Hand-over note, visit to the toy importer

The customer supplies supermarket chains and wants a dancing, spinning toy robot for children from three years up: 200,000 a year. It runs one fixed routine with music. It shuffles along the floor, waves its arms, drops into the splits, spins round on the spot, gets up and starts again. There is no remote control.

The character is settled: a big oval head with a visor, a chest window, open hands and a propeller on top. Visor, chest, both hands and propeller light up.

What they asked for:

- It must pack, fully assembled, in their gift box of 250 x 195 x 95 mm inside. The chains' shelves are laid out for that box.
- No more than 400 g with cells in, so that a small child can carry it.
- Three AA cells (14.5 x 50.5 mm at most), 4.5 V, and no more than 1.6 W while it dances.
- One routine lasts no more than 10 seconds, with at least two full turns in the spin. Shoppers watch one round and walk on.
- It must stay upright while it spins, on fresh cells too. Last season's toy fell over on the first day and came back.
- Children hold and twist arms and legs while it runs. It has to carry on afterwards, without repair.
- Anything a child can grip must take a 90 N pull. The toy goes through EN 71-1 and EN 62115. The cells may be reached only with a tool, and the door's screw must not come loose from the door.

It is used indoors, dry, on smooth hard floors. The importer tests samples from every season's first lot and reviews us as a supplier each year, so lots must behave alike without hand adjustment.

How it moves inside, what it is made of and who makes it are open.

## Design

**Getting from a shuffle to a spin**

1. **Load cases.** I size the drive for the full 400 g, 3.9 N. The worst moment is rising from the splits, when each leg carries half the weight. I take the wheels 29 mm outboard of the hip, as at full splits; they meet the floor at about 26 mm, so this is on the safe side: 1.96 N x 29 mm = 57 mN m per hip. The other cases are a held limb, a stalled spin and the 90 N pull.

2. **Spin on a pedestal between the legs.** Driving the foot wheels would need steering, because wheels that let the legs slide apart roll sideways. A turntable under both feet would end the shuffle. A central pedestal 35 mm across can turn all the time. It idles in the air while the feet are down and spins the body when the splits put it on the floor, so no clutch has to engage it.

3. **One motor and one grooved cam.** Two motors would need a second gear train, and a sensor to tell when the legs are apart. A cam fixes the order mechanically. A slider under the cam's axis opens the legs and lowers the pedestal. A yoke above it rides in the same groove and works the arms.

4. **Drop and stance.** The slider travels 11 mm. Its pegs stand 17.4 mm from the hips, 5.5 mm above them at one end of travel and 5.5 mm below at the other, which opens each leg by 35°. The wheels then stand 4.6 mm above the pedestal's tread. Play and lean may take an estimated 2.2 mm of that.

**Enough torque, and the right speed**

5. **Gears.** A size 130 motor at 3.3 V runs at about 5,500 rpm under load.
   - Spin: 44/8 x 44/10 x 36/10 = 87 to 1, so 63 rpm.
   - Cam: 44/8 x 44/10 x 46/10 x 29/29 x 100/14 = 795 to 1, so one routine takes 8.7 s.
   - The pedestal is down for 118° of the cam, 2.8 s, which gives nearly three turns.

6. **Cam torque.** Both hips ask 2 x 57 / 17.4 = 6.6 N of the slider. At the groove's steepest rise, 12.7 mm per radian, that is 0.08 N m. Friction may bring it to 0.13 N m (estimate). The motor gives 0.5 mN m x 795 x 0.5 = 0.2 N m.

7. **Spin torque.** The motor gives 0.5 mN m x 87 x 0.5 = 22 mN m. The thrust face under the slider's fork takes about 2 mN m. The spindle's 3 mm square slides through its gear, and 6.5 mm of it stays engaged with the pedestal down.

8. **Staying upright.** The cells go in the back, because pedestal and slider fill the belly. That puts the centre of mass an estimated 8 mm behind the axis and 100 mm up, on a tread of 16.7 mm radius. The tread would lift at √(9.81 x 0.0087 / (0.008 x 0.1)) = 10.3 rad/s, 99 rpm, and somewhat sooner with lean. Straight from 4.5 V the unloaded motor could reach 12,500 x 4.5/6 / 87 = 108 rpm. A 3.3 V regulator caps it at 79.

**Letting a child win**

9. **Each limb yields by itself.**
   - Legs: a torsion spring grips a lug of each leg bar with 70 mN m, above the 57 needed. A forced leg spreads the spring and returns.
   - Arms: each is gripped through an O-ring that slips at about 40 mN m. An arm needs about 3 (9.5 g x 35 mm).
   - Gears: a dog clutch ahead of the cam slips at about 0.4 N m at the cam, before the motor's stall at about 0.8.
   - The spin branch has no clutch. Its gear must bear the stall, 0.11 N m / 9 mm = 12 N on a tooth, until a resettable fuse trips.

10. **Pull.** Each arm hangs on a 3 mm steel pin held in domes at both ends: 90 N x 20 mm / 4 over 2.65 mm³ is 170 MPa; drawn low-carbon steel yields at about 300. The leg bar is acetal, with two flanges 2.5 x 10 mm. Pulled forward by the toe, 44 mm below its weakest section, it bends at 90 x 44 / 84 mm³ = 47 MPa, against about 65 at yield. The toe also stands outboard of the bar, so the same pull twists it; that has to be worked out together with the bending, and tested. Past yield, the web between the flanges must be thicker. The ABS hip post, about 5 mm thick, must be worked out too, and may need a steel pin.

11. **Feet that gain ground.** Each foot has two free wheels of 22 mm. A pawl locks the rear one against rolling back, so steps add up sideways. A stud stops the pawl from falling over when the toy is carried upside down.

**Fitting it all in the character**

12. **Layout.** Gearbox in the torso, motor upright in the neck, board and 28 mm speaker in the head, cells in the back. Head and torso are one pair of shells, front and rear. A separate head would add a joint in the path of the wires that rise from the torso to the board.

13. **Wiring.** Cells turn with the body, so no wire crosses the spin joint. Seventeen wires of 0.8 mm join the parts. Eight two-pole keyed plugs on the board let each branch be soldered on the bench. Palm wires pass the shoulder pivot with a tie in the arm and a slack loop inside.

**Making**

At 200,000 a year, moulds and dies pay, and they keep lots alike.

- ABS mouldings: shells, limbs, trims and gearbox. Walls are 1.3 to 1.5 mm, with draft away from the seam.
- Polycarbonate mouldings: visor, chest window, hands, propeller and its stem. They must pass light and take knocks.
- Gears: every mesh pairs acetal with nylon. All gear shafts sit in the front gearbox half, so one mould sets their distances; funnels in the rear half find the free ends.
- Slider: glass-filled nylon, because it carries legs and pedestal. Tread: TPE, for grip.
- Shafts, axles, pins and spindle: steel wire, cut to length or cold-headed, and knurled where pressed in.
- Cell contacts: stamped, nickel-plated steel. Hip and clutch springs: wound wire.
- Other mouldings that slide or turn: pedestal cone, wheels, arm levers and leg bars in acetal, like the fixed spin bush; yoke and pawls in nylon.
- Board: FR4, for the sound chip, the motor's regulator and the fuses.
- Bought: motor, speaker, switch, five lamps, cells, cell springs, plugs and sockets, O-rings, cable ties, the door screw's washer and 28 tapping screws.

**Assembly and service**

1. Close the arms round hands, lamps, levers and tied wires. Close the legs round bars and wheels, cement the toe trims, and set the hip springs.
2. Build up motor, clutch and pedestal.
3. Press the shafts into the front gearbox half. Add slider, motor, pedestal, legs, clutch and gears, grease, and close.
4. Add yoke, cam pinion, cam and keeper from the front.
5. Fit contacts, switch, speaker, board, rear shoulders and shoulder pins in the rear shell. Lay in arms and gearbox; two long screws go through the shell into the hip posts.
6. Glue visor and chest window into the front shell and screw in the front shoulders. Add the ears and the crown with its propeller, plug in, and close the front shell with six screws from behind.
7. Fit cells and door, run one routine, and stop it with the arms down for packing.

For service, the six screws free the front shell. A slack loop in the visor's wires lets it lift off.

**Check against the brief**

- Box: met in the packing pose, 210 x 162 x 82 mm with the propeller fore and aft, in 250 x 195 x 95. Stopped with arms raised, the toy is about 196 mm wide, and the arms must be pushed down first.
- Mass: 315 g estimated; to be weighed.
- Three AA cells: met; the bay is 44.2 mm wide for 3 x 14.5 = 43.5, and 53.6 long for 50.5 plus 1.2 of contacts and the spring. Power: 0.35 A x 4.5 V = 1.6 W with no margin, and 1.7 W on fresh cells at 1.6 V each. Lamps, speaker or motor must draw less; to be tested.
- Routine: 8.7 s at the motor's estimated speed, longer on tired cells; to be timed. Below 4,770 rpm it passes 10 s; the cell voltage for that must be worked out, and the cam's ratio shortened if it comes too early. Turns: met, nearly three against two (about 2.7 with all play and lean), set by the gear ratios as long as the tread grips.
- Music and lights: there is a lamp at each of the five places and a speaker in the head; the circuit is to be tested.
- Lots alike: assembly has no adjustment; the spread of springs, O-rings and clutch is to be tested.
- Upright on fresh cells: 79 rpm at most against about 95 estimated with lean; to be tested.
- Twisted limbs: to be tested.
- 90 N pull: to be tested. The shoulder pin holds a straight pull and the leg bar holds in bending, by calculation; twist, the hip posts, the shoulders' screwed lugs and the glued or trapped pieces are not covered by that. The hands' flanges lap the forearm by about 1.3 mm a side, because the wrist is only 6.4 mm wide. An 8 mm wrist would leave them about 0.5 mm, and the hand's sideways play takes 0.2 mm of that. A torn-off hand is a small loose part in a child's reach, so the flanges count as the weak spot until the pull is tested. If they let go, they need more lap inside the forearm.
- EN 71-1 and EN 62115: to be tested. The door has two tabs and one screw, kept by a toothed washer.
- Shuffle: to be tested. One ratchet tooth is 5.8 mm of rolling, a large share of a 16 mm step; if too little ground is gained on a smooth floor, the ratchet needs finer teeth.
- Cost: not costed.

design.py (build123d, millimetres) builds the pieces and their assembly, and ends with product, the parts list, where each made piece names the folder of its shop programs. Its other words: bodies: what moves as one, the first standing still; joins: how the copies of a body hold; joints: a tree, each at 0 in the pose drawn; flexible: thin and springy; stops: copies that meet at the end of a range; couples: gears, screws, belts and cables; followers: pushed along until they touch; cables: drawn only; order: each copy with the way it comes from, and how far; show: about six seconds of the product at work; pushed: stays until it is moved on; yearly: how many are made in a year; spec: the ratings, loads, sizes and flows of such a product; drives: what moves each axis; tools: tool points with their payload. Part 1 of 3:

FILE: design.py
"""Dancing, spinning toy robot.

One motor turns a grooved cam. Its track pushes a slider that opens the legs and lowers the pedestal, and a yoke that
lifts the arms. The pedestal turns all the time, and spins the robot whenever the splits put it on the floor.

Shells, limbs and gearbox are drawn as they lie in their moulds: x across, y up the robot, z away from the seam.
Outlines are lists of corners (x, y, radius), anticlockwise.
"""

import math
from functools import cache, reduce

from build123d import *


# ---- Moulding and screws
WALL = 1.5
LIMB_WALL = 1.3
DRAFT = 1.0
PIN_DRAFT = 0.6
SEAT_DRAFT = 0.55  # on faces that fit or run
ROUNDING = [(0, 0), (0.03, 0.66), (0.28, 0.99), (1, 1)]  # how a cover rounds over: shares of the way to its crest, and of its depth
PLAY = 0.15  # between mouldings that fit each other
LEAD, FUNNEL = 0.3, 0.6  # lead-ins on pegs and bores, and on seats that are found blind
SCREW_D, SCREW_L, LONG_SCREW_L, SCREW_HEAD_D, SCREW_HEAD_H = 2.2, 6.5, 16, 4.2, 1.8  # pan-head tapping screws
PILOT_D, PILOT_L, CLEAR_D = 1.8, 6.6, 2.5
BOSS_D, WELL_D, WELL_WALL, SEAT = 4.4, 5.0, 1.1, 1.3  # SEAT: the floor under a screw's head

# ---- Head: rows of (x, half height, half depth)
HEAD_UP = 153.5
HEAD = [(0, 34.3, 34.5), (12, 33.5, 33.9), (24, 31, 31.9), (34, 27.2, 28.8), (43, 22.2, 24.6), (50, 17.2, 20.4)]
NECK = (23, 18, 117, 128)  # half width, half depth, from, to
VISOR = [(0, 138.6, 12), (33.8, 145.3, 1), (34.6, 158.4, 1), (24.5, 165.8, 0.6), (20.9, 161, 0.6), (0, 163.8, 90)]
VISOR_LAMP_UP = 151
EAR = [(47.3, 19.8, 16.7), (50.1, 18.2, 14.9), (50.3, 20.5, 17.1), (51, 20, 16.8), (53.3, 15.4, 14.6), (57, 13.6, 13.3), (57.7, 12.6, 12.4), (58, 4, 4)]  # x, half depth, half height
EAR_ROOM = [(47, 17.2, 13.9), (50, 16.7, 13.5), (52.2, 14, 13), (56.3, 11.8, 11.6)]
CROWN_HALF, CROWN_UP, CROWN_LEAN, CROWN_LUG = 23, 177, 5, 11
LINE_W, LINE_DEPTH = 0.6, 0.35  # engraved panel lines
HEAD_LINES = [[(-36, 176.3), (-21.4, 167.6), (-11, 169), (0, 169.5), (11, 169), (21.4, 167.6), (36, 176.3)],
              [(15.5, 141.9), (20.8, 124.6)], [(-15.5, 141.9), (-20.8, 124.6)],
              [(-19.2, 129.8), (-13, 127.6), (-6.5, 126.4), (0, 126), (6.5, 126.4), (13, 127.6), (19.2, 129.8)]]
SPEAKER_SEAT, SPEAKER_SLOTS = 28, [(-8, 14), (-4, 19), (0, 21), (4, 19), (8, 14)]  # slots: height, length

# ---- Torso: rows of (height, half width, half depth); sections as shares of these
TRUNK = [(63, 40, 33), (72, 40.3, 33.3), (88, 39.7, 33), (100, 38.6, 32), (108, 37, 29.8), (114, 34.5, 26.5), (118.5, 30.5, 22), (121, 26, 17)]
BELT = (57, 36.3, 29.8)
TRUNK_SECTION = [(1, 0), (0.98, 0.23), (0.88, 0.47), (0.7, 0.72), (0.46, 0.905), (0.23, 0.977), (0, 1)]
OVAL_SECTION = [(math.cos(math.radians(a)), math.sin(math.radians(a))) for a in range(0, 91, 15)]
PELVIS_UP = 60
PELVIS = [(0, 21.5, 28.8), (10, 20.6, 27.7), (20, 17.8, 24.2), (30, 12.2, 17.6)]
HIP_X, HIP_UP, HIP_R, HIP_DEEP = 25, 53, 11.3, 20.5
CHEST = [(0, 76, 80), (17.8, 78, 2), (27.6, 88.3, 1.5), (17.6, 104.3, 2), (0, 105.4, 120)]
DOTS, DOT_UP, DOT_D = (-18, -6, 6, 18), 71, 5.4
TRUNK_LINES = [[(-17, 56), (-12, 53.8), (-6, 52.4), (0, 52), (6, 52.4), (12, 53.8), (17, 56)]]
BIB = [(15, 114.8, 0.6), (16, 118.5, 0.6)]  # sunk panels: under the chin, and from the window to each flank
SASH = [(24, 86.2, 0), (37.4, 87.7, 0), (37.2, 92.5, 0), (24, 91.4, 0)]
FLANK_GAP, FLANK_DEEP = [(34, 56.4, 0), (44, 56.4, 0), (44, 71.5, 0), (34, 68, 0)], 9  # room for the hip cover in the splits
FACET, FACET_H, LENS_FLANGE, LENS_LIP = 2.7, 0.7, 1.8, 1.1
SHELL_SCREWS = [(30, 173, 12), (30, 134, 12), (33, 83, 8)]  # x, height, how far the rear post crosses the seam

# ---- Back: the pack round the cell bay, as (depth, outline of one side)
PACK = [(0, [(29, 45.8, 3), (37.3, 65, 8), (35.8, 102, 8), (23, 120.2, 5)]), (18, [(28.7, 46.2, 3), (36.8, 65, 8), (35.2, 102, 8), (22.7, 119.9, 5)]),
        (35, [(28, 47, 3), (30.5, 65, 8), (29.5, 104, 8), (22, 119.6, 5)]), (42, [(25, 53.6, 2), (25.8, 65, 8), (25.5, 112, 4), (19, 119.2, 3)])]
BACK = PACK[-1][0]
CELL_D, CELL_L, CELL_PITCH = 14.3, 50.3, 14.7  # AA cell (IEC LR6)
BAY_HALF, BAY_LOW, BAY_L, BAY_FLOOR = 22.1, 57.4, 53.6, 23.2
DOOR_HALF, DOOR_LAP, DOOR_TAB_X, DOOR_TAB_W, DOOR_SCREW_UP, DOOR_BOSS = 23.7, 1.6, 15, 8, 114.2, 38.6
DOOR_SEAT, DOOR_SCREW_L, DOOR_SCREW_NECK = 1.1, 8, (1.5, 1.7)  # captive screw; its neck: diameter, length
KEEPER_RING = (1.6, 4, 0.2)  # retaining washer on that neck: bore, outside, thickness
SWITCH_UP, SWITCH_BASE, SWITCH_PANEL = 51.3, 28.5, 34.9
KNOB_HALF, KNOB_FLANGE, KNOB_OVERRUN = 2.1, 3.85, 0.25
CONTACT_T, CONTACT_W, CONTACT_H, CONTACT_BEND_R, TAG_W, TAG_L, TAG_ROOT = 0.3, 11, 15.3, 0.5, 2.8, 4, -0.85
NUB_D, NUB_H, CLIP_UP, CLIP_L, CLIP_W = 2.8, 0.6, 1.4, 4.6, 1  # embossed plus pole, and the lanced bridge over a spring's tail
CONTACT_SLOT, CONTACT_LAP, CONTACT_LIP = 0.45, 1, 0.9  # ribs in the bay that hold the plates by their edges
END_POLES, BRIDGE_POLES = [0], [-CELL_PITCH / 2, CELL_PITCH / 2]
BOARD_W, BOARD_H, BOARD_T, BOARD_UP, BOARD_DEEP = 38, 30, 1.6, 160, 17
BOARD_HOLES, BOARD_RESTS = [(-13, 9), (13, 9)], [(-17.4, -12), (17.4, -12)]

PADS = {"supply": (4, -11.8, 0), "motor": (-4, -11.8, 0), "left palm": (12, -11.8, 0), "right palm": (-12, -11.8, 0),
        "propeller": (-4, 11.2, 0), "visor": (4, 11.2, 0), "chest": (-15.2, -2, 90), "speaker": (16, -2, 90)}  # middle and direction of each socket's pins
PAD_PITCH, WIRE_D, PIN_HOLE_D = 1.5, 0.8, 0.73
WIRE_CLIP = (13.4, 127, 2.6)  # on the motor's tower: across, height, floor of its slot

# ---- Propeller
PROP_LOW, PROP_TURN, STEM_D, SKIRT_D, STEM_TOP = 191.5, 52, 5.6, 8, 194.6
STEM_SEAT, STEM_HEAD = 7.8, 1.4  # its depth in the crown, and the head under the lamp
CROWN_TOP = HEAD_UP + HEAD[0][1] + 0.2
HUB = [(-11, 191.5, 1), (11, 191.5, 1), (11.4, 203, 11), (4.8, 209.4, 9), (-4.8, 209.4, 9), (-11.4, 203, 11)]
HUB_CREST, HUB_DEEP = [(-6, 192.8, 1), (6, 192.8, 1), (6.5, 202, 4), (3, 205.5, 3), (-3, 205.5, 3), (-6.5, 202, 4)], 10.8
POD, POD_DEEP = (13.6, 5, 201.6), 20  # width, height, middle
BLADE = [(9, 191.7, 0), (24, 194.2, 30), (40, 194.4, 1.2), (40, 197.8, 1.2), (14, 198, 3), (9, 201.5, 0)]
BLADE_DEEP, BLADE_STUDS = 3.8, (27.5, 34.5)
HUB_WALL, HUB_PEG = 1.2, (15, 195.4)

# ---- Arm, from the shoulder's axis
SHOULDER_X, SHOULDER_UP, SHOULDER_R, SHOULDER_DEEP = 35.5, 111.5, 10.6, 16.5
SHOULDER_DISC, SHOULDER_PIN_D, SHOULDER_PIN_L = 2.4, 3, 26
SHOULDER_LUG, SHOULDER_LUG_DEEP, LUG_SOCKET = (14.3, 241), 12, 1.6  # lug: radius, direction
UPPER_ARM = [(12.2, 6.8, 1.5), (11, -4, 10.5), (6.2, -11.6, 1.2), (8.6, -16.2, 8), (15.2, -23.6, 2), (26, -10.4, 2), (20, -0.4, 20)]
UPPER_ARM_CREST, UPPER_ARM_DEEP = [(14, 1, 1), (12.6, -5.2, 11), (8.6, -11.7, 1), (10.8, -15.2, 6), (15.2, -20, 1.5), (22, -10.8, 1.5), (17.4, -3, 15)], 8.6
UPPER_ARM_PANEL = [(13.6, -6, 1.5), (10.2, -11.8, 1.5), (15.2, -18.4, 1.5), (20.6, -11, 1.5), (16.4, -3.6, 1.5)]
FOREARM = [(29.6, -7, 2.5), (15.6, -24.6, 2), (19.6, -32.8, 10), (28.6, -38.8, 2), (39.8, -32.4, 2.5), (37.6, -21, 25), (32.6, -9.6, 2.5)]
FOREARM_CREST, FOREARM_DEEP = [(28.4, -12.6, 1), (18.8, -24.8, 1.5), (22, -31, 8), (28.6, -35.6, 1.5), (35.4, -31.4, 1.5), (33.6, -22, 20), (30.8, -14, 1)], 10
FOREARM_PANEL = [(27.6, -17.4, 1.5), (21.6, -25, 1.5), (28.4, -33.4, 1.5), (33.2, -30.4, 1.5)]
FOREARM_LINES = [[(23, -38.4), (26.8, -36.2)], [(14.6, -30), (19, -27.4)]]  # the steps on its inner side
ELBOW, ELBOW_DEEP = [(12.8, -18.3, 1.5), (20.9, -27.7, 1.5), (30, -16.5, 1.5), (21.4, -7.5, 1.5)], 7
ARM_SCREW, ARM_PEG, WIRE_WAY = (28.6, -18), (16.6, -4.6), [(-8, -8.4), (0, -5), (13.6, -8.4)]
SLIP_RING, SLIP_HUB_D, SLIP_SQUEEZE, SLIP_SWING = (7, 1), 7.1, 0.2, 42  # O-ring between arm and lever: bore, cord
LEVER_T, LEVER_HALF, LEVER_EYE_D, WIRE_WAY_DEEP = 1.25, 3.5, 11.2, 1.2
ARM_STOP, ARM_STOP_RIB = (14.4, 3.4, 238), 95.2  # nose that meets the shells: reach, width, direction; height of the rib under it
TIE_AT, TIE_WAY = (14.8, -9.6), 134
WRIST, WRIST_TURN, WRIST_W, HAND_DEEP = (33.8, -35.9), 30, 6.4, 5.5
FINGER_TOPS, FINGER_STEP, HAND_WALL, WRIST_FLANGE = (-2, 1.4, 4.3), 0.3, 1.1, (2.4, 3.9)
HAND = [(28.8, -39.2, 1), (30, -45.2, 1), (36.6, -48, 1), (34, -52.4, 1), (34.4, -56, 1), (38.6, -58, 1.5), (44.8, -48.6, 1.5), (42, -39, 4), (37.8, -34, 1)]
THUMB = [(29, -40, 1), (29.2, -50, 1.2), (32.4, -51.2, 1.2), (34.2, -45.4, 1), (32, -40, 1)]
KNUCKLES = [(36.4, -35.4, 0.6), (40.4, -39.6, 4), (42.4, -45.4, 0.8), (45.6, -43.8, 0.8), (42.8, -37, 4), (38.2, -33.8, 0.6)]
THUMB_BALL = [(31.2, -40.4, 0.6), (31.6, -44.4, 0.8), (35.2, -45.8, 0.8), (36.4, -43.6, 0.8), (34, -39, 0.6)]

# ---- Leg, from the hip's axis
LEG_LEAN, KNEE_TOP, KNEE_LOW, KNEE_IN, KNEE_OUT, KNEE_DEEP = 20, -19, -22.5, -11.6, 9.4, 11
THIGH_DEEP, THIGH_SCREW = 13.4, -15.2
THIGH = [(-11, -8.6, 1), (-5.6, -22.2, 2), (16, -14.4, 1.5), (16, -5.4, 2), (11.3, -1.4, 1)]
THIGH_CREST = [(-6.4, -8.6, 1), (-2.2, -20.2, 1.5), (11.4, -15.3, 1.5), (11.4, -6, 2), (8, -3, 1)]
SHIN = [(-4.3, -25.5, 1.5), (-4.2, -52.2, 10), (18, -51.6, 1), (30, -33.3, 1.5), (17.2, -17.7, 1.5)]
SHIN_CREST, SHIN_DEEP = [(-0.6, -38.4, 3), (-0.8, -48.8, 5), (12.4, -48.4, 1), (14.4, -41, 2), (7.6, -37, 3)], 21.4
INSTEP_LINE = [(12.6, -21.4), (19.4, -29.2)]
ANKLE, ANKLE_R, ANKLE_SEAT, ANKLE_FACE, ANKLE_DOME_R, ANKLE_DOME_H = (15, -37.6), 8.6, 17.6, 19.2, 4.3, 2.4
ANKLE_HOLLOW_R, ANKLE_SPIGOT_WALL = ANKLE_DOME_R - LIMB_WALL, 1  # a spigot of the leg stands in the hollow of each ankle dome
TOE_ZONE = [(10.2, -54, 0), (47, -54, 0), (47, -27.6, 0), (15, -37.6, 0), (10.4, -43, 0), (12.8, -47.7, 0)]
TOE = [(8, -52, 1), (42.8, -50.2, 1.5), (41.4, -38, 6.5), (29.4, -33.2, 5), (8, -31, 1)]
TOE_CREST, TOE_DEEP, TOE_PEG = [(9, -50.8, 1), (23, -50, 1.5), (23, -44.5, 2), (18, -41, 3), (9, -39, 1)], 18.7, (33, -44)
AXLE, AXLE_D, WHEEL_R, WHEEL_IN, TREAD_IN, WHEEL_OUT, WHEEL_RIBS = (6, -42), 2, 11, 7, 11, 16, 60
HOUSING_R, HOUSING_HALF, HOUSING_SCREW, HOUSING_PEG = 9.5, 6.6, 15, (5.2, 13.5)  # screw and peg from the axle
HOUSING_WING = (11.4, -5, 9.4)  # reach toward the toe, lower edge, depth
RATCHET_TEETH, RATCHET_ROOT, RATCHET_TIP, PAWL_AT, PAWL_L, PAWL_DROP = 12, 3.5, 4.3, (-5, 5.6), 4.6, 1.95
TONGUE_HALF, HOUSING_WEB, PAWL_Z, PAWL_PIN_D = 1.5, 0.7, 4.1, 2.3
PAWL_LIFT, PAWL_STOP_AT, PAWL_STOP_D = 20, (-1.8, 8.1), 1.6  # a stud over the pawl ends its lift
BAR_HALF, BAR_W, BAR_FLANGE, BAR_HUB_D, BAR_POST_D, POST_END = 5, 9, 2.5, 10.6, 5, -10
BAR_LUG, BAR_LUG_W, HIP_GRIP = (11.5, 15), 3.2, 3  # the lug that the hip spring grips: from, to; and the gap between the spring's legs
HIP_WIRE, HIP_COIL_R, HIP_COILS, HIP_PITCH, HIP_REACH, HIP_PRELOAD = 1, 4.3, 4, 1.05, 19.8, 48  # hip spring; its preload in degrees
HIP_SEAT_D, HIP_SEAT_PLAY = 12, 0.2  # the shoulder at the foot of each hip post, which keeps the spring's legs on the lug
AXLE_HEAD = (4, 14.8, 15.9)  # diameter, from, to

# ---- Pedestal
PEDESTAL_LOW, PEDESTAL_TOP, PEDESTAL_R, CONE_LOW, DISC_R, DISC_SEAT, DISC_SCREW = 17.5, 36.5, 17.5, 19.3, 12.7, 20, 8
TREAD_ROWS, TREAD_STUDS = (13.4, 14.5, 15.6, 16.7), 72
COLLAR_D = 10.8  # at its foot
SPINDLE_D, SPINDLE_AF, SPINDLE_FLANGE, SPINDLE_LOW, SPINDLE_TOP = 3.4, 3, (6.2, 1.2), 48.5, 80.3

# ---- Gear train, module 0.5
MODULE, SHIFT, BACKLASH, SHAFT_D, SHAFT_L, SHAFT_REAR = 0.5, 0.3, 0.05, 2, 30, -19.6
MOTOR_PINION, FIRST_CROWN, PINION, SECOND_WHEEL, SPIN_CROWN = 8, 44, 10, 44, 36
THIRD_WHEEL, THIRD_PINION, CLUTCH_WHEEL, CAM_PINION, CAM_TEETH = 46, 29, 29, 14, 100
CAM_UP, TRAIN_WAY = 82, -38
BOX_FRONT, BOX_REAR, BOX_LOW, BOX_TOP = 12.9, 19, 48.8, 111
CROWN_DISC, CROWN_RIM = 1.3, 0.95  # a crown gear's thickness under its teeth, and its rim beyond the pitch circle
SECOND_Z, THIRD_Z, CLUTCH_Z = (-17, -15, -7.6), (-14.6, -12.6, -9.9), (-11.9, -9.9)  # faces of wheels and pinions; the clutch wheel has room to back off its dogs
HUB_END, HUB_D, FIRST_HUB_D, SHAFT_GRIP = -2.6, 4.2, 6.3, 6  # SHAFT_GRIP: the knurled length in the front half
DOGS, DOG_H, DOG_R, CLUTCH_HEAD, CLUTCH_SHAFT_END = 6, 0.6, (3.6, 5.6), (4.2, -18.2, -16.2), 21.9
WHEEL_SEAT_D, DISC_SEAT_D, JOURNAL_D, PINION_SEAT_D = 3, 2.5, 2.2, 1.7  # the steps of the clutch shaft
SPIN_HUB_D, SPIN_HUB_LOW, SPIN_SOCKET = 6.8, 62.5, (3.12, 8)  # the square socket: across flats, straight length
BUSH_D, BUSH_LOW, BUSH_FLANGE, BUSH_SCREW, BUSH_LUG_T, CRADLE_T = 9.6, 63.3, (14, 1.2), (-8.4, 72.4), 1.4, 1.2
BOX_SCREWS, BOX_PEGS = [(-22, 70), (-12.8, 106), (12.8, 106)], [(-12, 99), (12, 99)]
BOX = [(28.2, BOX_LOW, 3), (32.5, 65, 6), (32.5, 70, 6), (16.8, 96, 6), (16.8, BOX_TOP, 2)]  # one side of the gearbox
BOX_WALL, SHAFT_BOSS_D, HIP_BOSS_D = 1.4, 4.1, 7
PINION_L, PINION_FLOOR, PINION_COLLAR, CAM_PINION_L = 8, 1, (5.4, 0.9), 5
MOTOR_D, MOTOR_FLATS, MOTOR_L, MOTOR_NOSE, MOTOR_SHAFT_L, MOTOR_TAGS = 20.1, 15.1, 25, (6.1, 1.6), 9, (6.6, 3)  # size 130

# ---- Cam and followers
CAM_Z, CAM_GROOVE, CAM_POST_D, FOLLOWER_D, TRACK_PLAY = (15.4, 19.4), 2.8, 7, 3, 0.1
TRACK_R, STEP_LIFT, STROKE, STEP_ANGLE, STEPS, RAMP_ANGLE = 10, 3.5, 11, 64, 2, 78
SLIDER_Z, YOKE_HALF, YOKE_L, KEEPER_Z = (13, 15.1), 9, 20.5, (20.7, 22)
LEG_PEG, LEG_PEG_D, ARM_PEG_X, ARM_PEG_OVER, PEG_D = (7.6, HIP_UP + STROKE / 2), 2.9, 22, 9, 3.2
APRON_HALF, FORK_HALF, FORK_T, GUSSET_T, GUSSET_TOP = 9.4, 3.9, 3.2, 1.8, 63.5
HORN_X, HORN_UP, RUNNER_HALF, RUNNER_T = (10.7, 13.8), (59, 92), 15.3, 1.05  # the slider's long edges
HOOKS, HOOK_L = (60.5, 75), 5  # on the gearbox, over those edges
CHEST_LAMP = (0, 95, 24.2)

# ---- Bought parts
SPRING_D, SPRING_WIRE, SPRING_COILS, SPRING_FREE = 4.2, 0.5, 3, 6.3
CELL_SPRING_R, CELL_SPRING_WIRE, CELL_SPRING_COILS = (4, 2), 0.5, 3  # conical: base and top
SOCKET, SOCKET_OFFSET, SOCKET_WALL, PLUG_H = (4.5, 3.5, 4.5), 0.45, 0.45, 5.6  # JST ZH, 2 poles
SWITCH, SWITCH_LEVER, SWITCH_TRAVEL = (11.6, 4, 5), (2.5, 2, 4), 2.5
SPEAKER_D, SPEAKER_H, LAMP_LEG = 28, 5, 1.25
TIE_BUNDLE, TIE_W, TIE_T, TIE_HEAD = 2, 2.5, 1, (5, 4.7, 3.6)  # cable tie 2.5 x 100

# ---- Worked out
CELL_DEEP, CELL_UP = BAY_FLOOR + CELL_D / 2, BAY_LOW + BAY_L / 2
CELL_GAP = CONTACT_T + NUB_H  # from the bay's wall to a cell's plus pole
FIRST_AT = (0, CAM_UP + MODULE * (PINION + SECOND_WHEEL) / 2)
MOTOR_UP = BOX_TOP


def polar(radius, angle, at=(0, 0)):
    return (at[0] + radius * math.cos(math.radians(angle)), at[1] + radius * math.sin(math.radians(angle)))


CAM_AT = (0, CAM_UP)
THIRD_AT = polar(MODULE * (PINION + THIRD_WHEEL) / 2, TRAIN_WAY, CAM_AT)
CLUTCH_AT = polar(MODULE * (CAM_PINION + CAM_TEETH) / 2, TRAIN_WAY, CAM_AT)
LUG_AT = polar(*SHOULDER_LUG, (SHOULDER_X, SHOULDER_UP))


def track(angle):
    """Radius of the cam's track, so many degrees from the leg follower: two steps, down into the splits, dwell, up again."""
    angle %= 360
    if angle < STEPS * STEP_ANGLE:
        return TRACK_R + STEP_LIFT * math.sin(math.pi * angle / STEP_ANGLE) ** 2
    ramp = min(angle - STEPS * STEP_ANGLE, 360 - angle, RAMP_ANGLE)
    return TRACK_R + STROKE * math.sin(math.pi / 2 * ramp / RAMP_ANGLE) ** 2


YOKE_UP = CAM_UP + track(180)
LEG_LEVER = (LEG_PEG[0] - HIP_X, LEG_PEG[1] - HIP_UP)
ARM_LEVER = (ARM_PEG_X - SHOULDER_X, YOKE_UP + ARM_PEG_OVER - SHOULDER_UP)
ARM_LEVER_WAY = math.degrees(math.atan2(ARM_LEVER[1], ARM_LEVER[0]))
LEVER_ROOM = LEVER_T + PLAY
HUB_TOP, FLANGE_LOW = LEG_PEG[1] - FORK_T / 2 - 0.05, LEG_PEG[1] + FORK_T / 2 + 0.25  # the slider's fork lies between them
HIP_SPRING_Z = BAR_HALF + 0.3
HIP_SPRING_END = HIP_SPRING_Z + HIP_COILS * HIP_PITCH + HIP_WIRE
HIP_SEAT_Z = HIP_SPRING_END + HIP_SEAT_PLAY
HOOK_Z = SLIDER_Z[0] + RUNNER_T + PLAY


def crown_levels(pinion):
    """Tip, root and back of a crown gear, from the axis of the pinion that drives it."""
    datum = MODULE * (pinion / 2 + SHIFT)
    return datum - MODULE, datum + 1.3 * MODULE, datum + 1.3 * MODULE + CROWN_DISC


BUSH_TOP = CAM_UP - crown_levels(PINION)[2] - 0.05
CRADLES = (BUSH_LOW + 1.7, BUSH_TOP - BUSH_FLANGE[1] - CRADLE_T - 0.1)


# ================================================================ Drafted features

def lean(height, draft=DRAFT):
    return abs(height) * math.tan(math.radians(draft))


def both(side):
    """The whole outline from its right side, which runs upward."""
    return [*side, *((-x, y, r) for x, y, r in reversed(side) if x)]


def flipped(corners, way=-1):
    return corners if way > 0 else [(-x, y, r) for x, y, r in reversed(corners)]


def from_behind(at):
    return (-at[0], at[1])


def rect(x0, x1, y0, y1, r=0):
    x0, x1 = sorted((x0, x1))
    return [(x0, y0, r), (x1, y0, r), (x1, y1, r), (x0, y1, r)]


def turned(corners, angle, at=(0, 0)):
    return [(*polar(math.hypot(x, y), math.degrees(math.atan2(y, x)) + angle, at), r) for x, y, r in corners]


def bends(corners, inset, z):
    """For each corner of an outline that is moved inward by inset: where its rounding starts, its point, where it ends, and its angle."""
    spots = [Vector(x, y, z) for x, y, _ in corners]
    ways = [(b - a).normalized() for a, b in zip(spots, spots[1:] + spots[:1])]
    spots = [p + Vector(-a.Y - b.Y, a.X + b.X) * (inset / (1 + a.dot(b))) for p, a, b in zip(spots, ways[-1:] + ways, ways)]
    found = []
    for k, (p, a, b, (_, _, r)) in enumerate(zip(spots, ways[-1:] + ways, ways, corners)):
        angle = math.atan2(a.cross(b).Z, a.dot(b))
        room = 0.48 * min((p - spots[k - 1]).length, (p - spots[(k + 1) % len(spots)]).length)
        run = min(max(r - math.copysign(1, angle) * inset, 0.3) * math.tan(abs(angle) / 2), room) if r else 0
        found.append((p - a * run, p, p + b * run, abs(angle) if r else 0))
    return found


def outline(corners, inset=0.0, z=0.0):
    """The closed wire through the corners, moved inward by inset."""
    found, edges = bends(corners, inset, z), []
    for (start, point, end, angle), after in zip(found, found[1:] + found[:1]):
        if angle:
            edges.append(Edge.make_tangent_arc(start, point - start, end))
        edges.append(Edge.make_line(end, after[0]))
    return Wire(edges)


def pad(corners, root, tip, inset=0.0, draft=DRAFT):
    """A prism that has the outline at root and narrows toward tip."""
    return Solid.make_loft([outline(corners, inset, root), outline(corners, inset + lean(tip - root, draft), tip)], ruled=True)


def rib(corners, root, tip, inset=0.0, draft=PIN_DRAFT):
    """A prism that has the outline at tip and thickens toward root."""
    return pad(corners, root, tip, inset - lean(tip - root, draft), draft)


def pin(at, d, root, tip, draft=PIN_DRAFT):
    """A boss, peg or core pin, d across at its tip."""
    plane = Plane((*at[:2], root), z_dir=(0, 0, tip - root))
    if not draft:
        return Solid.make_cylinder(d / 2, abs(tip - root), plane)
    return Solid.make_cone(d / 2 + lean(tip - root, draft), d / 2, abs(tip - root), plane)


def bore(at, d, z0, z1):
    return pin(at, d, z0, z1, 0)


def strip(path, width):
    """The outline of a band along a path."""
    spots = [Vector(*p) for p in path]
    ways = [(b - a).normalized() for a, b in zip(spots, spots[1:])]
    out = [Vector(a.Y + b.Y, -a.X - b.X) * (width / 2 / (1 + a.dot(b))) for a, b in zip(ways[:1] + ways, ways + ways[-1:])]
    return [(v.X, v.Y, 0) for v in [p + o for p, o in zip(spots, out)] + [p - o for p, o in zip(spots, out)][::-1]]


def lathed(profile, at=(0, 0)):
    """A solid of revolution about z through the points (radius, z)."""
    return Solid.revolve(Face(Wire.make_polygon([(r, 0, z) for r, z in profile])), 360, Axis.Z).moved(Pos(*at))


def peg(at, d, root, tip, draft=0):
    """A pin with a lead-in at its tip."""
    back = tip - math.copysign(LEAD, tip - root)
    return lathed([(0, root), (d / 2 + lean(tip - root, draft), root), (d / 2, back), (d / 2 - LEAD, tip), (0, tip)], at)


def socket(at, d, mouth, end, lead=LEAD, draft=0):
    """A bore with a lead-in at its mouth, d across at its end."""
    r = d / 2 + lean(end - mouth, draft)
    return lathed([(0, mouth), (r + lead, mouth), (r, mouth + math.copysign(lead, end - mouth)), (d / 2, end), (0, end)], at)


def stepped(at, d, mouth, start, end, draft=0):
    """A bore that is relieved from its mouth to start, and d across at its end."""
    return socket(at, d + 0.3 + 2 * lean(end - start, draft), mouth, start, draft=DRAFT).fuse(socket(at, d, start, end, 0.15, draft))


def dome(at, radius, low, rim, top):
    """A round boss that rises from low to rim and closes in an oval cap at top."""
    cap = [(radius * c, 0, rim + (top - rim) * s) for c, s in OVAL_SECTION[:-1]] + [(0, 0, top)]
    side = Wire.make_polygon([cap[-1], (0, 0, low), (radius + lean(rim - low), 0, low), cap[0]], close=False)
    face = Face(Wire([*side.edges(), Edge.make_spline([Vector(p) for p in cap], [Vector(-lean(1), 0, 1), Vector(-1, 0, 0)])]))
    return Solid.revolve(face, 360, Axis.Z).moved(Pos(*at))


def swell(levels, wall=0.0):
    """A half body through outlines at rising depths; with wall, the room inside it."""
    return Solid.make_loft([outline(corners, wall, z - wall) for z, corners in levels], ruled=True)


def pillow(rim, crest, deep, wall=0.0, base=0.0):
    """A half body that rounds over smoothly from its rim to a flat crest; with wall, the room inside it."""
    blend = lambda f: [tuple(a + (b - a) * f for a, b in zip(p, q)) for p, q in zip(rim, crest)]
    nets = [bends(blend(f), wall + lean(h * (deep - base)), base + h * (deep - base) - wall) for f, h in ROUNDING]
    faces, rims = [], ([], [])
    for k in range(len(rim)):
        side = [[net[k][2], net[(k + 1) % len(rim)][0]] for net in nets]
        corner = [list(net[k][:3]) for net in nets]
        weights = [[1, math.cos(nets[0][k][3] / 2), 1]] * len(nets)
        for points, shares in [(corner, weights)] * bool(rim[k][2]) + [(side, None)]:
            faces.append(Face.make_bezier_surface(points, shares))
            for edges, row in zip(rims, (points[0], points[-1])):
                edges.append(Edge.make_bezier(*row, weights=shares[0]) if shares else Edge.make_line(*row))
    return Solid(Shell([*faces, *(Face(Wire(edges)) for edges in rims)])).fix()


def front_of(z=0.0):
    """All that lies beyond a parting plane."""
    return Solid.make_box(600, 600, 100, Plane((-300, -300, z)))


def joined(solids):
    return reduce(lambda a, b: a.fuse(b), solids)


def solids_of(found):
    return [s for shape in (found if isinstance(found, list) else [found]) for s in shape.solids()]


def within(features, body):
    """Bosses and ribs, trimmed to a shell."""
    return [s for feature in features for s in solids_of(feature & body)]


def well(at, seat, reach=50):
    """A screw well open to +z, with its head's seat at that depth: the tube, and what is cored from it."""
    return pin(at, WELL_D + 2 * WELL_WALL, reach, seat - SEAT), [pin(at, WELL_D, reach + 1, seat), bore(at, CLEAR_D, seat - SEAT - 0.1, seat + 1)]


def pilot(at, mouth, way=1, length=PILOT_L):
    """The hole for a tapping screw, PILOT_D across at its mouth."""
    return pin(at, PILOT_D - 2 * lean(length, PIN_DRAFT), mouth - 0.1 * way, mouth + length * way)


def fork(lever, peg_d):
    """The slot of a forked lever that points along x; its peg stands at lever."""
    return rect(abs(lever[0]) - peg_d / 2 - 0.5, math.hypot(*lever) + 6, -peg_d / 2 - 0.1, peg_d / 2 + 0.1, 1.2)


# ================================================================ Skin of head and torso

def arch(section, half, deep, wall, plane):
    """A half section on a plane: half wide along its x, deep along its y."""
    low = -0.3 * wall - 0.3
    spots = [Vector(half * u, low + (deep - low) * v) for u, v in section]
    spots += [Vector(-p.X, p.Y) for p in spots[-2::-1]]
    ways = [Vector(-lean(1), 1), Vector(-lean(1), -1)]
    steps = [float(k) for k in range(len(spots))]
    size = (spots[1] - spots[0]).length
    curve = Edge.make_spline(spots, [w * size for w in ways], parameters=steps, scale=False)
    return plane * Wire([curve, Edge.make_line(spots[-1], spots[0])])


def arched(wires, wall):
    """The body through such sections, cut square at the seam; a room reaches a little past it."""
    return (Solid.make_loft(wires) & front_of(-0.3 * wall)).solid()


def oval(rows, up, wall, open_ends):
    """A half body along x, through rows (x, half height, half depth) on both sides of the middle."""
    rows = [(-x, a, b) for x, a, b in rows[:0:-1]] + rows
    wires = []
    for k, (x, high, deep) in enumerate(rows):
        before, after, end = rows[max(k - 1, 0)], rows[min(k + 1, len(rows) - 1)], (k == len(rows) - 1) - (k == 0)
        slopes = [(after[i] - before[i]) / (after[0] - before[0]) for i in (1, 2)]
        step = end * wall * (0.5 if open_ends else -1)
        high, deep = (v + s * step - wall * math.hypot(1, s) for v, s in zip((high, deep), slopes))
        plane = Plane((x + step, up, 0), x_dir=(0, 1, 0), z_dir=(1, 0, end * lean(1, PIN_DRAFT)))
        wires.append(arch(OVAL_SECTION, high, deep, wall, plane))
    return arched(wires, wall)


def level(up, tilt=0):
    return Plane((0, up, 0), x_dir=(1, 0, 0), z_dir=(0, -1, -tilt * lean(1, 2)))


@cache
def head_form(wall=0.0):
    return oval(HEAD, HEAD_UP, wall, True)


@cache
def trunk_forms(wall=0.0):
    """The chest, and the bevel under it."""
    rows, wires = [BELT, *TRUNK], []
    for k, (up, half, deep) in enumerate(rows):
        before, after, end = rows[max(k - 1, 0)], rows[min(k + 1, len(rows) - 1)], (k == len(rows) - 1) - (k == 0)
        slope = math.atan2(before[2] - after[2], after[0] - before[0])
        sink = end if end else math.sin(slope)
        wires.append(arch(TRUNK_SECTION, half - wall * math.cos(slope), deep - wall * math.cos(slope), wall, level(up - wall * sink, end)))
    return arched(wires[1:], wall), arched(wires[:2], wall)


@cache
def hull(rear, wall=0.0):
    """Head, neck and torso on one side of the seam; with wall, the room inside."""
    half, deep, low, high = NECK
    neck = arched([arch(OVAL_SECTION, half - wall, deep - wall, wall, level(up)) for up in (low - wall, high + wall)], wall)
    hips = [dome((s * HIP_X, HIP_UP), HIP_R - wall, -0.3 * wall, HIP_DEEP - 13, HIP_DEEP - wall) for s in (1, -1)]
    pack = [swell([(z, both(side)) for z, side in PACK], wall)] if rear else []
    return joined([*trunk_forms(wall), neck, head_form(wall), oval(PELVIS, PELVIS_UP, wall, False), *hips, *pack])


def crown_patch(grow=0.0):
    """What the crown plate takes of the head, on one side of the seam."""
    sides = [(z, rect(-CROWN_HALF + lean(z, CROWN_LEAN) - grow, CROWN_HALF - lean(z, CROWN_LEAN) + grow, CROWN_UP + lean(z, PIN_DRAFT) - grow, CROWN_TOP + 5, 1.5)) for z in (0, 30)]
    return swell(sides)


@cache
def seam_openings():
    """Openings in both shells that start at the seam."""
    leg_way = [(12.6, 36, 0), (42, 36, 0), (42, 52, 0), (24, 52, 0), (17, 46.4, 0), (12.6, 45, 0)]  # its upper end stops a leg that is forced open
    hip = lambda s: pin((s * HIP_X, HIP_UP), 2 * HIP_R + 0.3, -2, THIGH_DEEP + 1)
    return [crown_patch(PLAY),
            Solid.make_cylinder((COLLAR_D + PLAY) / 2, 12, Plane((0, PELVIS_UP - PELVIS[0][1] - 2, 0), z_dir=(0, 1, 0))),
            *(dome((s * SHOULDER_X, SHOULDER_UP), SHOULDER_R + PLAY, -1, SHOULDER_DISC + 0.3, SHOULDER_DEEP + PLAY) for s in (1, -1)),
            *(pad(flipped(FLANK_GAP, s), -1, FLANK_DEEP) for s in (1, -1)),
            *(pad(flipped(leg_way, s), -1, BAR_HALF + 0.3) for s in (1, -1)),
            *(piece for s in (1, -1) for piece in solids_of(pad(rect(s * 12.6, s * 26, 36, 46), -1, THIGH_DEEP + 0.6) - hip(s)))]


def shell_ribs():
    """The bush round the pedestal's collar, the floors of the pockets in the flanks, and the ribs under the arms' stops."""
    low, (x, sill, _) = PELVIS_UP - PELVIS[0][1], FLANK_GAP[0]
    floor = [(x - 1.1, sill - 1.2, 0), (x + 3, sill - 1.2, 0), (x + 3, sill + 0.2, 0), (x + 0.2, sill + 0.2, 0), (x + 0.2, 72, 0), (x - 1.1, 72, 0)]
    return [pad(rect(-7.2, 7.2, low - 1, low + 4.2, 1), 20, 0), *(rib(flipped(floor, s), 24, 0) for s in (1, -1)),
            *(rib(rect(s * 32, s * 42, ARM_STOP_RIB - 0.5, ARM_STOP_RIB + 0.5), BACK, 0) for s in (1, -1))]


def lug_bosses():
    """A boss for each shoulder's lug, braced sideways and downward to the wall."""
    x, up = LUG_AT
    braces = [rect(x, x + 12, up - 0.55, up + 0.55), rect(x - 0.55, x + 0.55, up - 8, up)]
    return [*(pin((s * x, up), BOSS_D, 45, SHOULDER_LUG_DEEP) for s in (1, -1)),
            *(rib(flipped(brace, s), 45, SHOULDER_LUG_DEEP + LUG_SOCKET + 0.2) for brace in braces for s in (1, -1))]


def lug_pilots(length):
    return [pilot((s * LUG_AT[0], LUG_AT[1]), SHOULDER_LUG_DEEP, 1, length) for s in (1, -1)]


def make_front_shell():
    posts = [((s * x, up), deep) for x, up, deep in SHELL_SCREWS for s in (1, -1)]
    with BuildPart() as shell:
        add(hull(False))
        lines = [pad(corners, 6, 40, draft=0) for corners in (*(strip(path, LINE_W) for path in HEAD_LINES + TRUNK_LINES), both(BIB), SASH, flipped(SASH))]
        add(solids_of(joined(lines) - hull(False, LINE_DEPTH)), mode=Mode.SUBTRACT)
        add(hull(False, WALL), mode=Mode.SUBTRACT)
        add(within([*(pin(at, BOSS_D, 40, deep) for at, deep in posts), *lug_bosses(), *shell_ribs()], hull(False, WALL / 2)))
        add([*(pilot(at, deep) for at, deep in posts), *lug_pilots(SCREW_L - SEAT + 0.7)], mode=Mode.SUBTRACT)
        add(seam_openings(), mode=Mode.SUBTRACT)
        add([pad(both(window), 15, 40, -0.1, 0) for window in (VISOR, CHEST)], mode=Mode.SUBTRACT)
        add([bore((x, DOT_UP), DOT_D + 0.2, 20, 40) for x in DOTS], mode=Mode.SUBTRACT)
    return shell.part


def door_outline():
    low, high = BAY_LOW - DOOR_LAP, BAY_LOW + BAY_L + DOOR_LAP
    return both([(DOOR_HALF, low, 1.5), (DOOR_HALF, high, 1.5), (6, high, 1), (4.2, DOOR_SCREW_UP + 4, 2)])


def rear_wells():
    """Screw wells of the rear shell: (place, depth of the head's seat)."""
    return [*(((s * x, up), SEAT - deep) for x, up, deep in SHELL_SCREWS for s in (1, -1)), *(((s * HIP_X, HIP_UP), BOX_REAR + SEAT) for s in (1, -1))]


def rear_pockets(grow=0.0):
    """What is sunk into the back: cell bay, door seat, switch recess and screw wells. With grow, the walls round them."""
    return [rib(rect(-BAY_HALF, BAY_HALF, BAY_LOW, BAY_LOW + BAY_L, 1), BACK + 2, BAY_FLOOR - grow, -grow),
            rib(door_outline(), BACK + 2, BACK - WALL - grow, -PLAY - grow),
            pin((0, DOOR_SCREW_UP), WELL_D + 2 * WELL_WALL + 0.4 + 2 * grow, BACK + 2, DOOR_BOSS - grow),
            rib(rect(-5, 5, SWITCH_UP - 2.4, SWITCH_UP + 2.4, 0.5), BACK + 2, SWITCH_PANEL + SEAT - grow, -grow),
            *(pin(at, WELL_D + 2 * grow * WELL_WALL / SEAT, BACK + 2, seat - grow) for at, seat in rear_wells())]


def door_tab_ways():
    """Where the door's tabs pass: the notches in the bay's wall, the rooms under the skin, and the windows that show them."""
    low, xs = BAY_LOW - DOOR_LAP - PLAY, [s * DOOR_TAB_X for s in (1, -1)]
    wide = lambda x, y0, y1: rect(x - DOOR_TAB_W / 2 - 0.4, x + DOOR_TAB_W / 2 + 0.4, y0, y1)
    return ([pad(wide(x, low, BAY_LOW + 1), BACK + 1, DOOR_BOSS - 0.2, draft=0) for x in xs],
            [pad(wide(x, low - 5.6, low), DOOR_BOSS - 4, BACK - WALL, draft=0) for x in xs],
            [pad(wide(x, low - 5.6, low - 2.2), BACK - WALL, BACK + 1, draft=0) for x in xs])


def contact_ribs():
    """On both end walls of the bay: ribs whose lips reach over the edges of the contact plates."""
    edge, ribs = CONTACT_W / 2 + PLAY, []
    for x0, x1 in ((-BAY_HALF - 0.5, -CELL_PITCH - edge), (edge, CELL_PITCH - edge), (CELL_PITCH + edge, BAY_HALF + 0.5)):
        lips = (max(x0 - CONTACT_LAP, -BAY_HALF - 0.5), min(x1 + CONTACT_LAP, BAY_HALF + 0.5))
        for corners in (rect(x0, x1, -0.6, CONTACT_SLOT + 0.4), rect(*lips, CONTACT_SLOT, CONTACT_SLOT + CONTACT_LIP + 0.1)):
            ribs += [pad(turned(corners, turn, (0, up)), BAY_FLOOR, BAY_FLOOR + CONTACT_H - 4, draft=PIN_DRAFT) for turn, up in ((0, BAY_LOW), (180, BAY_LOW + BAY_L))]
    return ribs


def make_rear_shell():
    tag_rows = (BAY_LOW + 0.5, BAY_LOW + BAY_L - 0.5)
    web = [(HIP_X - 3, HIP_UP, 0), (HIP_X, HIP_UP, 0), (HIP_X - 1.8, BAY_LOW - 0.6, 0), (HIP_X - 4.6, BAY_LOW - 0.6, 0)]  # ties the gearbox's screw well to the bay
    with BuildPart() as shell:
        add(hull(True))
        add(hull(True, WALL), mode=Mode.SUBTRACT)
        inside = [*rear_pockets(SEAT), *lug_bosses(), *shell_ribs(),
                  pin((0, DOOR_SCREW_UP), BOSS_D, DOOR_BOSS, DOOR_BOSS - DOOR_SCREW_L - 0.8), pin((0, DOOR_SCREW_UP), BOSS_D + 2.2, DOOR_BOSS, DOOR_BOSS - 1.8),
                  pin((0, HEAD_UP), 30.6, 40, SPEAKER_SEAT - 1.6) - pin((0, HEAD_UP), 24, 20, 41) - bore((0, HEAD_UP), 28.3, 20, SPEAKER_SEAT),
                  *(pin((x, BOARD_UP + y), d, 40, BOARD_DEEP) for d, places in ((BOSS_D, BOARD_HOLES), (2, BOARD_RESTS)) for x, y in places),
                  *(peg(at, 3, BAY_FLOOR - 0.5, BOX_REAR - 2, PIN_DRAFT) for at in BOX_PEGS),
                  rib(rect(-7.1, 7.1, SWITCH_UP - 3.3, SWITCH_UP + 3.3), BACK, SWITCH_BASE + 1),
                  *(rib(flipped(web, s), BACK, BAY_FLOOR - 1) for s in (1, -1))]
        add(within(inside, hull(True, WALL / 2)))
        for at, seat in rear_wells()[:-2]:  # the posts cross the seam and take the front shell's bosses in a socket
            add(pin(at, WELL_D + 2 * WELL_WALL, 0.5, seat - SEAT - 1))
        add(rear_pockets(), mode=Mode.SUBTRACT)
        add(contact_ribs())
        add([bore(at, CLEAR_D, seat - SEAT - 0.1, seat + 1) for at, seat in rear_wells()], mode=Mode.SUBTRACT)
        add([bore(at, BOSS_D + 0.25, seat - SEAT - 2, seat - SEAT) for at, seat in rear_wells()[:-2]], mode=Mode.SUBTRACT)
        add([*lug_pilots(14), pilot((0, DOOR_SCREW_UP), DOOR_BOSS, -1, DOOR_SCREW_L - 0.3), *(pilot((x, BOARD_UP + y), BOARD_DEEP, 1, 8) for x, y in BOARD_HOLES)], mode=Mode.SUBTRACT)
        add([*seam_openings(), pin((0, DOOR_SCREW_UP), BOSS_D, DOOR_BOSS + 1, DOOR_BOSS - 2 * KEEPER_RING[2])], mode=Mode.SUBTRACT)
        add([way for ways in door_tab_ways() for way in ways], mode=Mode.SUBTRACT)
        add([pad(rect(-long / 2, long / 2, HEAD_UP + up - 1, HEAD_UP + up + 1, 0.9), SPEAKER_SEAT + 0.5, 40, draft=0) for up, long in SPEAKER_SLOTS], mode=Mode.SUBTRACT)
        add([pad(rect(k * CELL_PITCH - TAG_W / 2 - 0.1, k * CELL_PITCH + TAG_W / 2 + 0.1, up - 0.5, up + 0.5), BAY_FLOOR - 2, BAY_FLOOR, draft=0) for k in (-1, 0, 1) for up in tag_rows], mode=Mode.SUBTRACT)
        run = SWITCH_TRAVEL / 2 + KNOB_OVERRUN
        switch = [(5.9, 2.16, SWITCH_BASE + SWITCH[2]), (KNOB_FLANGE + run, 2.12, SWITCH_PANEL), (KNOB_HALF + run, 2.08, SWITCH_PANEL + 2)]
        add([rib(rect(-w, w, SWITCH_UP - h, SWITCH_UP + h), SWITCH_BASE, top) for w, h, top in switch], mode=Mode.SUBTRACT)
    return shell.part


def make_battery_door():
    low, inner = BAY_LOW - DOOR_LAP, BACK - WALL
    tube, cored = well((0, DOOR_SCREW_UP), DOOR_BOSS + SEAT, inner)
    with BuildPart() as door:
        add([pad(door_outline(), inner, BACK), tube])
        for x in (DOOR_TAB_X, -DOOR_TAB_X):
            add(rib(rect(x - DOOR_TAB_W / 2, x + DOOR_TAB_W / 2, low - 3, low + 3.4, 0.6), inner, DOOR_BOSS + 0.5))
        for up in (CELL_UP - 14, CELL_UP + 14):  # ribs keep the cells down
            add(rib(rect(-BAY_HALF + 2, BAY_HALF - 2, up - 0.5, up + 0.5), inner, BAY_FLOOR + CELL_D + 0.25))
        add([pin((0, DOOR_SCREW_UP), WELL_D, BACK + 1, DOOR_BOSS + DOOR_SEAT), cored[1]], mode=Mode.SUBTRACT)
    return door.part


def facets(form, window):
    """The solid under a lens: diamond pits that are sunk into the surface of form."""
    xs, ys = [c[0] for c in window], [c[1] for c in window]
    count, low = math.ceil((max(xs) + LENS_FLANGE + 0.5) / FACET), min(ys) - LENS_FLANGE - 0.8
    cols, rows = range(-count, count + 1), range(math.ceil((max(ys) + LENS_FLANGE + 1.2 - low) / FACET) + 1)
    skin = form.faces().sort_by(SortBy.AREA)[-1]
    deep = lambda x, y: max([hit.Z for hit, _ in skin.find_intersection_points(Axis((x, y, 0), (0, 0, 1)))] + [5])
    node = {(i, j): Vector(i * FACET, low + j * FACET, deep(i * FACET, low + j * FACET) - FACET_H * ((i + j) % 2 == 0)) for i in cols for j in rows}
    faces = []
    for i in cols[:-1]:
        for j in rows[:-1]:
            a, b, c, d = [node[i, j], node[i + 1, j], node[i + 1, j + 1], node[i, j + 1], node[i, j]][(i + j) % 2:][:4]
            faces += [(a, b, d), (b, c, d)]
    sides = [[node[i, j] for i in cols] for j in (0, rows[-1])] + [[node[i, j] for j in rows] for i in (-count, count)]
    floor = lambda p: Vector(p.X, p.Y, 0)
    faces += [(*side, floor(side[-1]), floor(side[0])) for side in sides] + [[floor(p) for p in (sides[0][0], sides[0][-1], sides[1][-1], sides[1][0])]]
    return Solid(Shell([Face(Wire.make_polygon(f)) for f in faces]))


def lens(form, window):
    """A window that lies flush in the skin, with a flange behind the wall and prisms on its back."""
    with BuildPart() as part:
        add(form(0.0) & pad(both(window), 12, 40, draft=0))
        add(form(WALL + 0.08) & pad(both(window), 12, 40, -LENS_FLANGE, 0))
        add(facets(form(WALL + LENS_LIP), window), mode=Mode.SUBTRACT)
    return part.part


def chest_form(wall):
    return trunk_forms(wall)[0]


def make_visor():
    at, top = (0, VISOR_LAMP_UP), HEAD[0][2] - 2
    with BuildPart() as visor:
        add(lens(head_form, VISOR))
        add(pin(at, 7.4, top, top - 9))  # the lamp's socket
        add(pin(at, 5.04, top - 10, top - 1), mode=Mode.SUBTRACT)
    return visor.part


def make_chest_window():
    with BuildPart() as window:
        add(lens(chest_form, CHEST))
    return window.part


def ear_form(rows):
    return Solid.make_loft([Wire([Edge.make_ellipse(deep + 0.001, high, Plane.XY.offset(x - HEAD[-1][0]))]) for x, deep, high in rows], ruled=True)


def make_ear_cap():
    """Along z from the head's end; the flange flares inside the shells."""
    with BuildPart() as ear:
        add(ear_form(EAR))
        add(pad(rect(-LINE_W / 2, LINE_W / 2, -EAR[-2][2], EAR[-2][2]), EAR[-2][0] - HEAD[-1][0] - 0.2, 10, draft=0), mode=Mode.SUBTRACT)  # the seam runs on over its face
        add(ear_form(EAR_ROOM), mode=Mode.SUBTRACT)
    return ear.part


def whole(half):
    """Both sides of the seam."""
    return half.fuse(half.mirror(Plane.XY))


def upright(d, low, high, draft=0):
    """A round feature on the robot's own axis, d across at high."""
    return pin((0, 0), d, low, high, draft).rotate(Axis.X, -90)


STEM_TIP_D = STEM_D - 2 * lean(STEM_TOP - STEM_HEAD - CROWN_TOP + STEM_SEAT, PIN_DRAFT)


def make_crown_plate():
    lugs = [pad(rect(s * (CROWN_HALF - 3), s * (CROWN_HALF + 2.5), CROWN_UP - 2, CROWN_TOP), 0, CROWN_LUG, draft=0) for s in (1, -1)]
    with BuildPart() as crown:
        add(whole((head_form() & crown_patch()) - head_form(WALL)))
        add([whole((lug & head_form(WALL - 0.3) & crown_patch()).fuse(lug & head_form(WALL + 0.12)) - head_form(WALL + 1.2)) for lug in lugs])  # under the shells
        add(upright(SKIRT_D + 0.2, CROWN_TOP, CROWN_TOP - STEM_SEAT - 1.2, PIN_DRAFT))
        add([upright(STEM_TIP_D + PLAY, CROWN_TOP + 1, CROWN_TOP - STEM_SEAT, PIN_DRAFT), upright(3.2, CROWN_TOP - 10, CROWN_TOP)], mode=Mode.SUBTRACT)
    return crown.part


def make_propeller_stem():
    """A hollow rivet from the crown's top: the propeller turns under its head, and its lamp sits on top."""
    top = STEM_TOP - CROWN_TOP
    with BuildPart() as stem:
        with BuildSketch(Plane.XZ):
            Polygon((1.5, -STEM_SEAT), (STEM_TIP_D / 2 - 0.15, -STEM_SEAT), (STEM_TIP_D / 2, 0.3 - STEM_SEAT), (STEM_D / 2, top - STEM_HEAD), (SKIRT_D / 2 - 0.3, top - STEM_HEAD),
                    (SKIRT_D / 2 - 0.3, top + 1), (1.95, top + 1), (1.95, top), (1.66, top), align=None)
        revolve(axis=Axis.Z)
    return stem.part

def hub_forms(wall=0.0):
    """The propeller's dome and the pod that stands out of it."""
    wide, high, up = POD
    rim, crest = (rect(x - wide / 2, wide / 2 - x, up - high / 2 + y, up + high / 2 - y, r) for x, y, r in ((0, 0, 2.4), (2, 0.4, 1.9)))
    return [pillow(HUB, HUB_CREST, HUB_DEEP, wall), pillow(rim, crest, POD_DEEP, wall, 4)]


def hub_bore():
    return upright(STEM_D + 0.25, CROWN_TOP - 1, STEM_TOP)


def make_propeller_half():
    """Two like halves close round the stem: each has one peg and one socket."""
    blade = lambda s: pillow(flipped(BLADE, s), flipped([(x - 0.8 * (x > 30), y + (0.8 if k < 3 else -0.8), r) for k, (x, y, r) in enumerate(BLADE)], s), BLADE_DEEP)
    with BuildPart() as half:
        add([*hub_forms(), blade(1), blade(-1)])
        add(pillow(rect(-3, 3, 203, 210, 2.4), rect(-2, 2, 203.5, 206, 1), HUB_DEEP - 1))  # the ridge over the dome
        add([pad(rect(s * 4.2, s * 6.4, PROP_LOW + 0.4, POD[2], 0.6), 4, HUB_DEEP + 1.6) for s in (1, -1)])  # posts under the pod
        add([pin((s * x, BLADE[2][1] - 0.1), 1.8, 0, 1.6, 20) for x in BLADE_STUDS for s in (1, -1)])
        add(hub_forms(HUB_WALL), mode=Mode.SUBTRACT)
        add(upright(SKIRT_D, CROWN_TOP + 0.05, PROP_LOW + HUB_WALL / 2) & front_of())
        add(hub_bore(), mode=Mode.SUBTRACT)
        add(pad(rect(-3.4, 3.4, PROP_LOW + 2.6, POD[2] - POD[1] / 2 - 0.6, 0.6), HUB_DEEP - 3, POD_DEEP, draft=0), mode=Mode.SUBTRACT)  # window under the pod
        add(peg(HUB_PEG, 2, 0.5, -2))
        add(bore(from_behind(HUB_PEG), 2 + PLAY, -1, 2.1), mode=Mode.SUBTRACT)
    return half.part


# ================================================================ Arms

def make_shoulder():
    """A dome with a ribbed seat for the arm's pin, and a lug along x that fits over a boss of the shell and is screwed to it."""
    rim, at, top = SHOULDER_DISC + 0.2, (SHOULDER_LUG[0], 0), SHOULDER_LUG_DEEP + LUG_SOCKET
    ribs = [rib(turned(rect(2, SHOULDER_R, -0.5, 0.5), 90 * k), SHOULDER_DEEP, rim + 0.4) for k in range(4)]
    with BuildPart() as shoulder:
        add(dome((0, 0), SHOULDER_R, rim, rim + 0.1, SHOULDER_DEEP))
        add(pin(at, WELL_D + 2 * WELL_WALL - 0.3, rim, top))
        add(pad(rect(5, at[0] - WELL_D / 2, -1, 1), rim, SHOULDER_LUG_DEEP - 1))
        add(dome((0, 0), SHOULDER_R - LIMB_WALL, 0, rim + 0.1, SHOULDER_DEEP - LIMB_WALL), mode=Mode.SUBTRACT)
        add(within([pin((0, 0), SHOULDER_PIN_D + 2.4, SHOULDER_DEEP, rim), *ribs], dome((0, 0), SHOULDER_R - LIMB_WALL / 2, 0, rim + 0.1, SHOULDER_DEEP - LIMB_WALL / 2)))
        add(socket((0, 0), SHOULDER_PIN_D + 0.1, rim, SHOULDER_PIN_L / 2 + 0.1, FUNNEL), mode=Mode.SUBTRACT)
        add([pin(at, WELL_D - 0.3, 0, SHOULDER_LUG_DEEP - SEAT), bore(at, CLEAR_D, 0, SHOULDER_DEEP), socket(at, BOSS_D + PLAY, top, SHOULDER_LUG_DEEP)], mode=Mode.SUBTRACT)
    return shoulder.part


def pin_profile(d, length):
    """A length of wire, chamfered at both ends."""
    r = d / 2
    return [(0, 0), (r - 0.2, 0), (r, LEAD), (r, length - LEAD), (r - 0.2, length), (0, length)]


def revolved(profile):
    with BuildPart() as part:
        with BuildSketch(Plane.XZ):
            Polygon(*profile, align=None)
        revolve(axis=Axis.Z)
    return part.part


def make_shoulder_pin():
    """One steel pin through the arm, deep in both domes; a pull of 90 N on the arm bends it to 170 MPa."""
    return revolved(pin_profile(SHOULDER_PIN_D, SHOULDER_PIN_L))


def arm_form(wall=0.0):
    elbow = pad(ELBOW, -wall, ELBOW_DEEP - wall, wall)
    return joined([pillow(UPPER_ARM, UPPER_ARM_CREST, UPPER_ARM_DEEP, wall), elbow, pillow(FOREARM, FOREARM_CREST, FOREARM_DEEP, wall)])


def at_wrist(corners):
    return turned(corners, WRIST_TURN, WRIST)


def arm_openings(rear):
    """The notch for the wrist and its lamp; in the rear half the wires' way round the pivot, in the front half the lever's pocket."""
    wrist = pad(at_wrist(rect(-WRIST_W / 2 - PLAY - 0.1, WRIST_W / 2 + PLAY + 0.1, -2, WRIST_FLANGE[1])), -1, HAND_DEEP + 0.1, draft=PIN_DRAFT)
    if rear:
        return [wrist, pad(strip(WIRE_WAY, 2.8), -1, WIRE_WAY_DEEP, draft=0)]
    half = LEVER_HALF + PLAY
    flanks = [turned([(0, s * half, 0), (22, s * half, 0)][::-s], ARM_LEVER_WAY + s * SLIP_SWING) for s in (-1, 1)]
    pocket = pad([*flanks[0], *flanks[1]], -1, LEVER_ROOM, draft=0) + bore((0, 0), LEVER_EYE_D + 2 * PLAY, -1, LEVER_ROOM)
    return [wrist, pocket - peg((0, 0), SLIP_HUB_D, LEVER_ROOM, 0)]
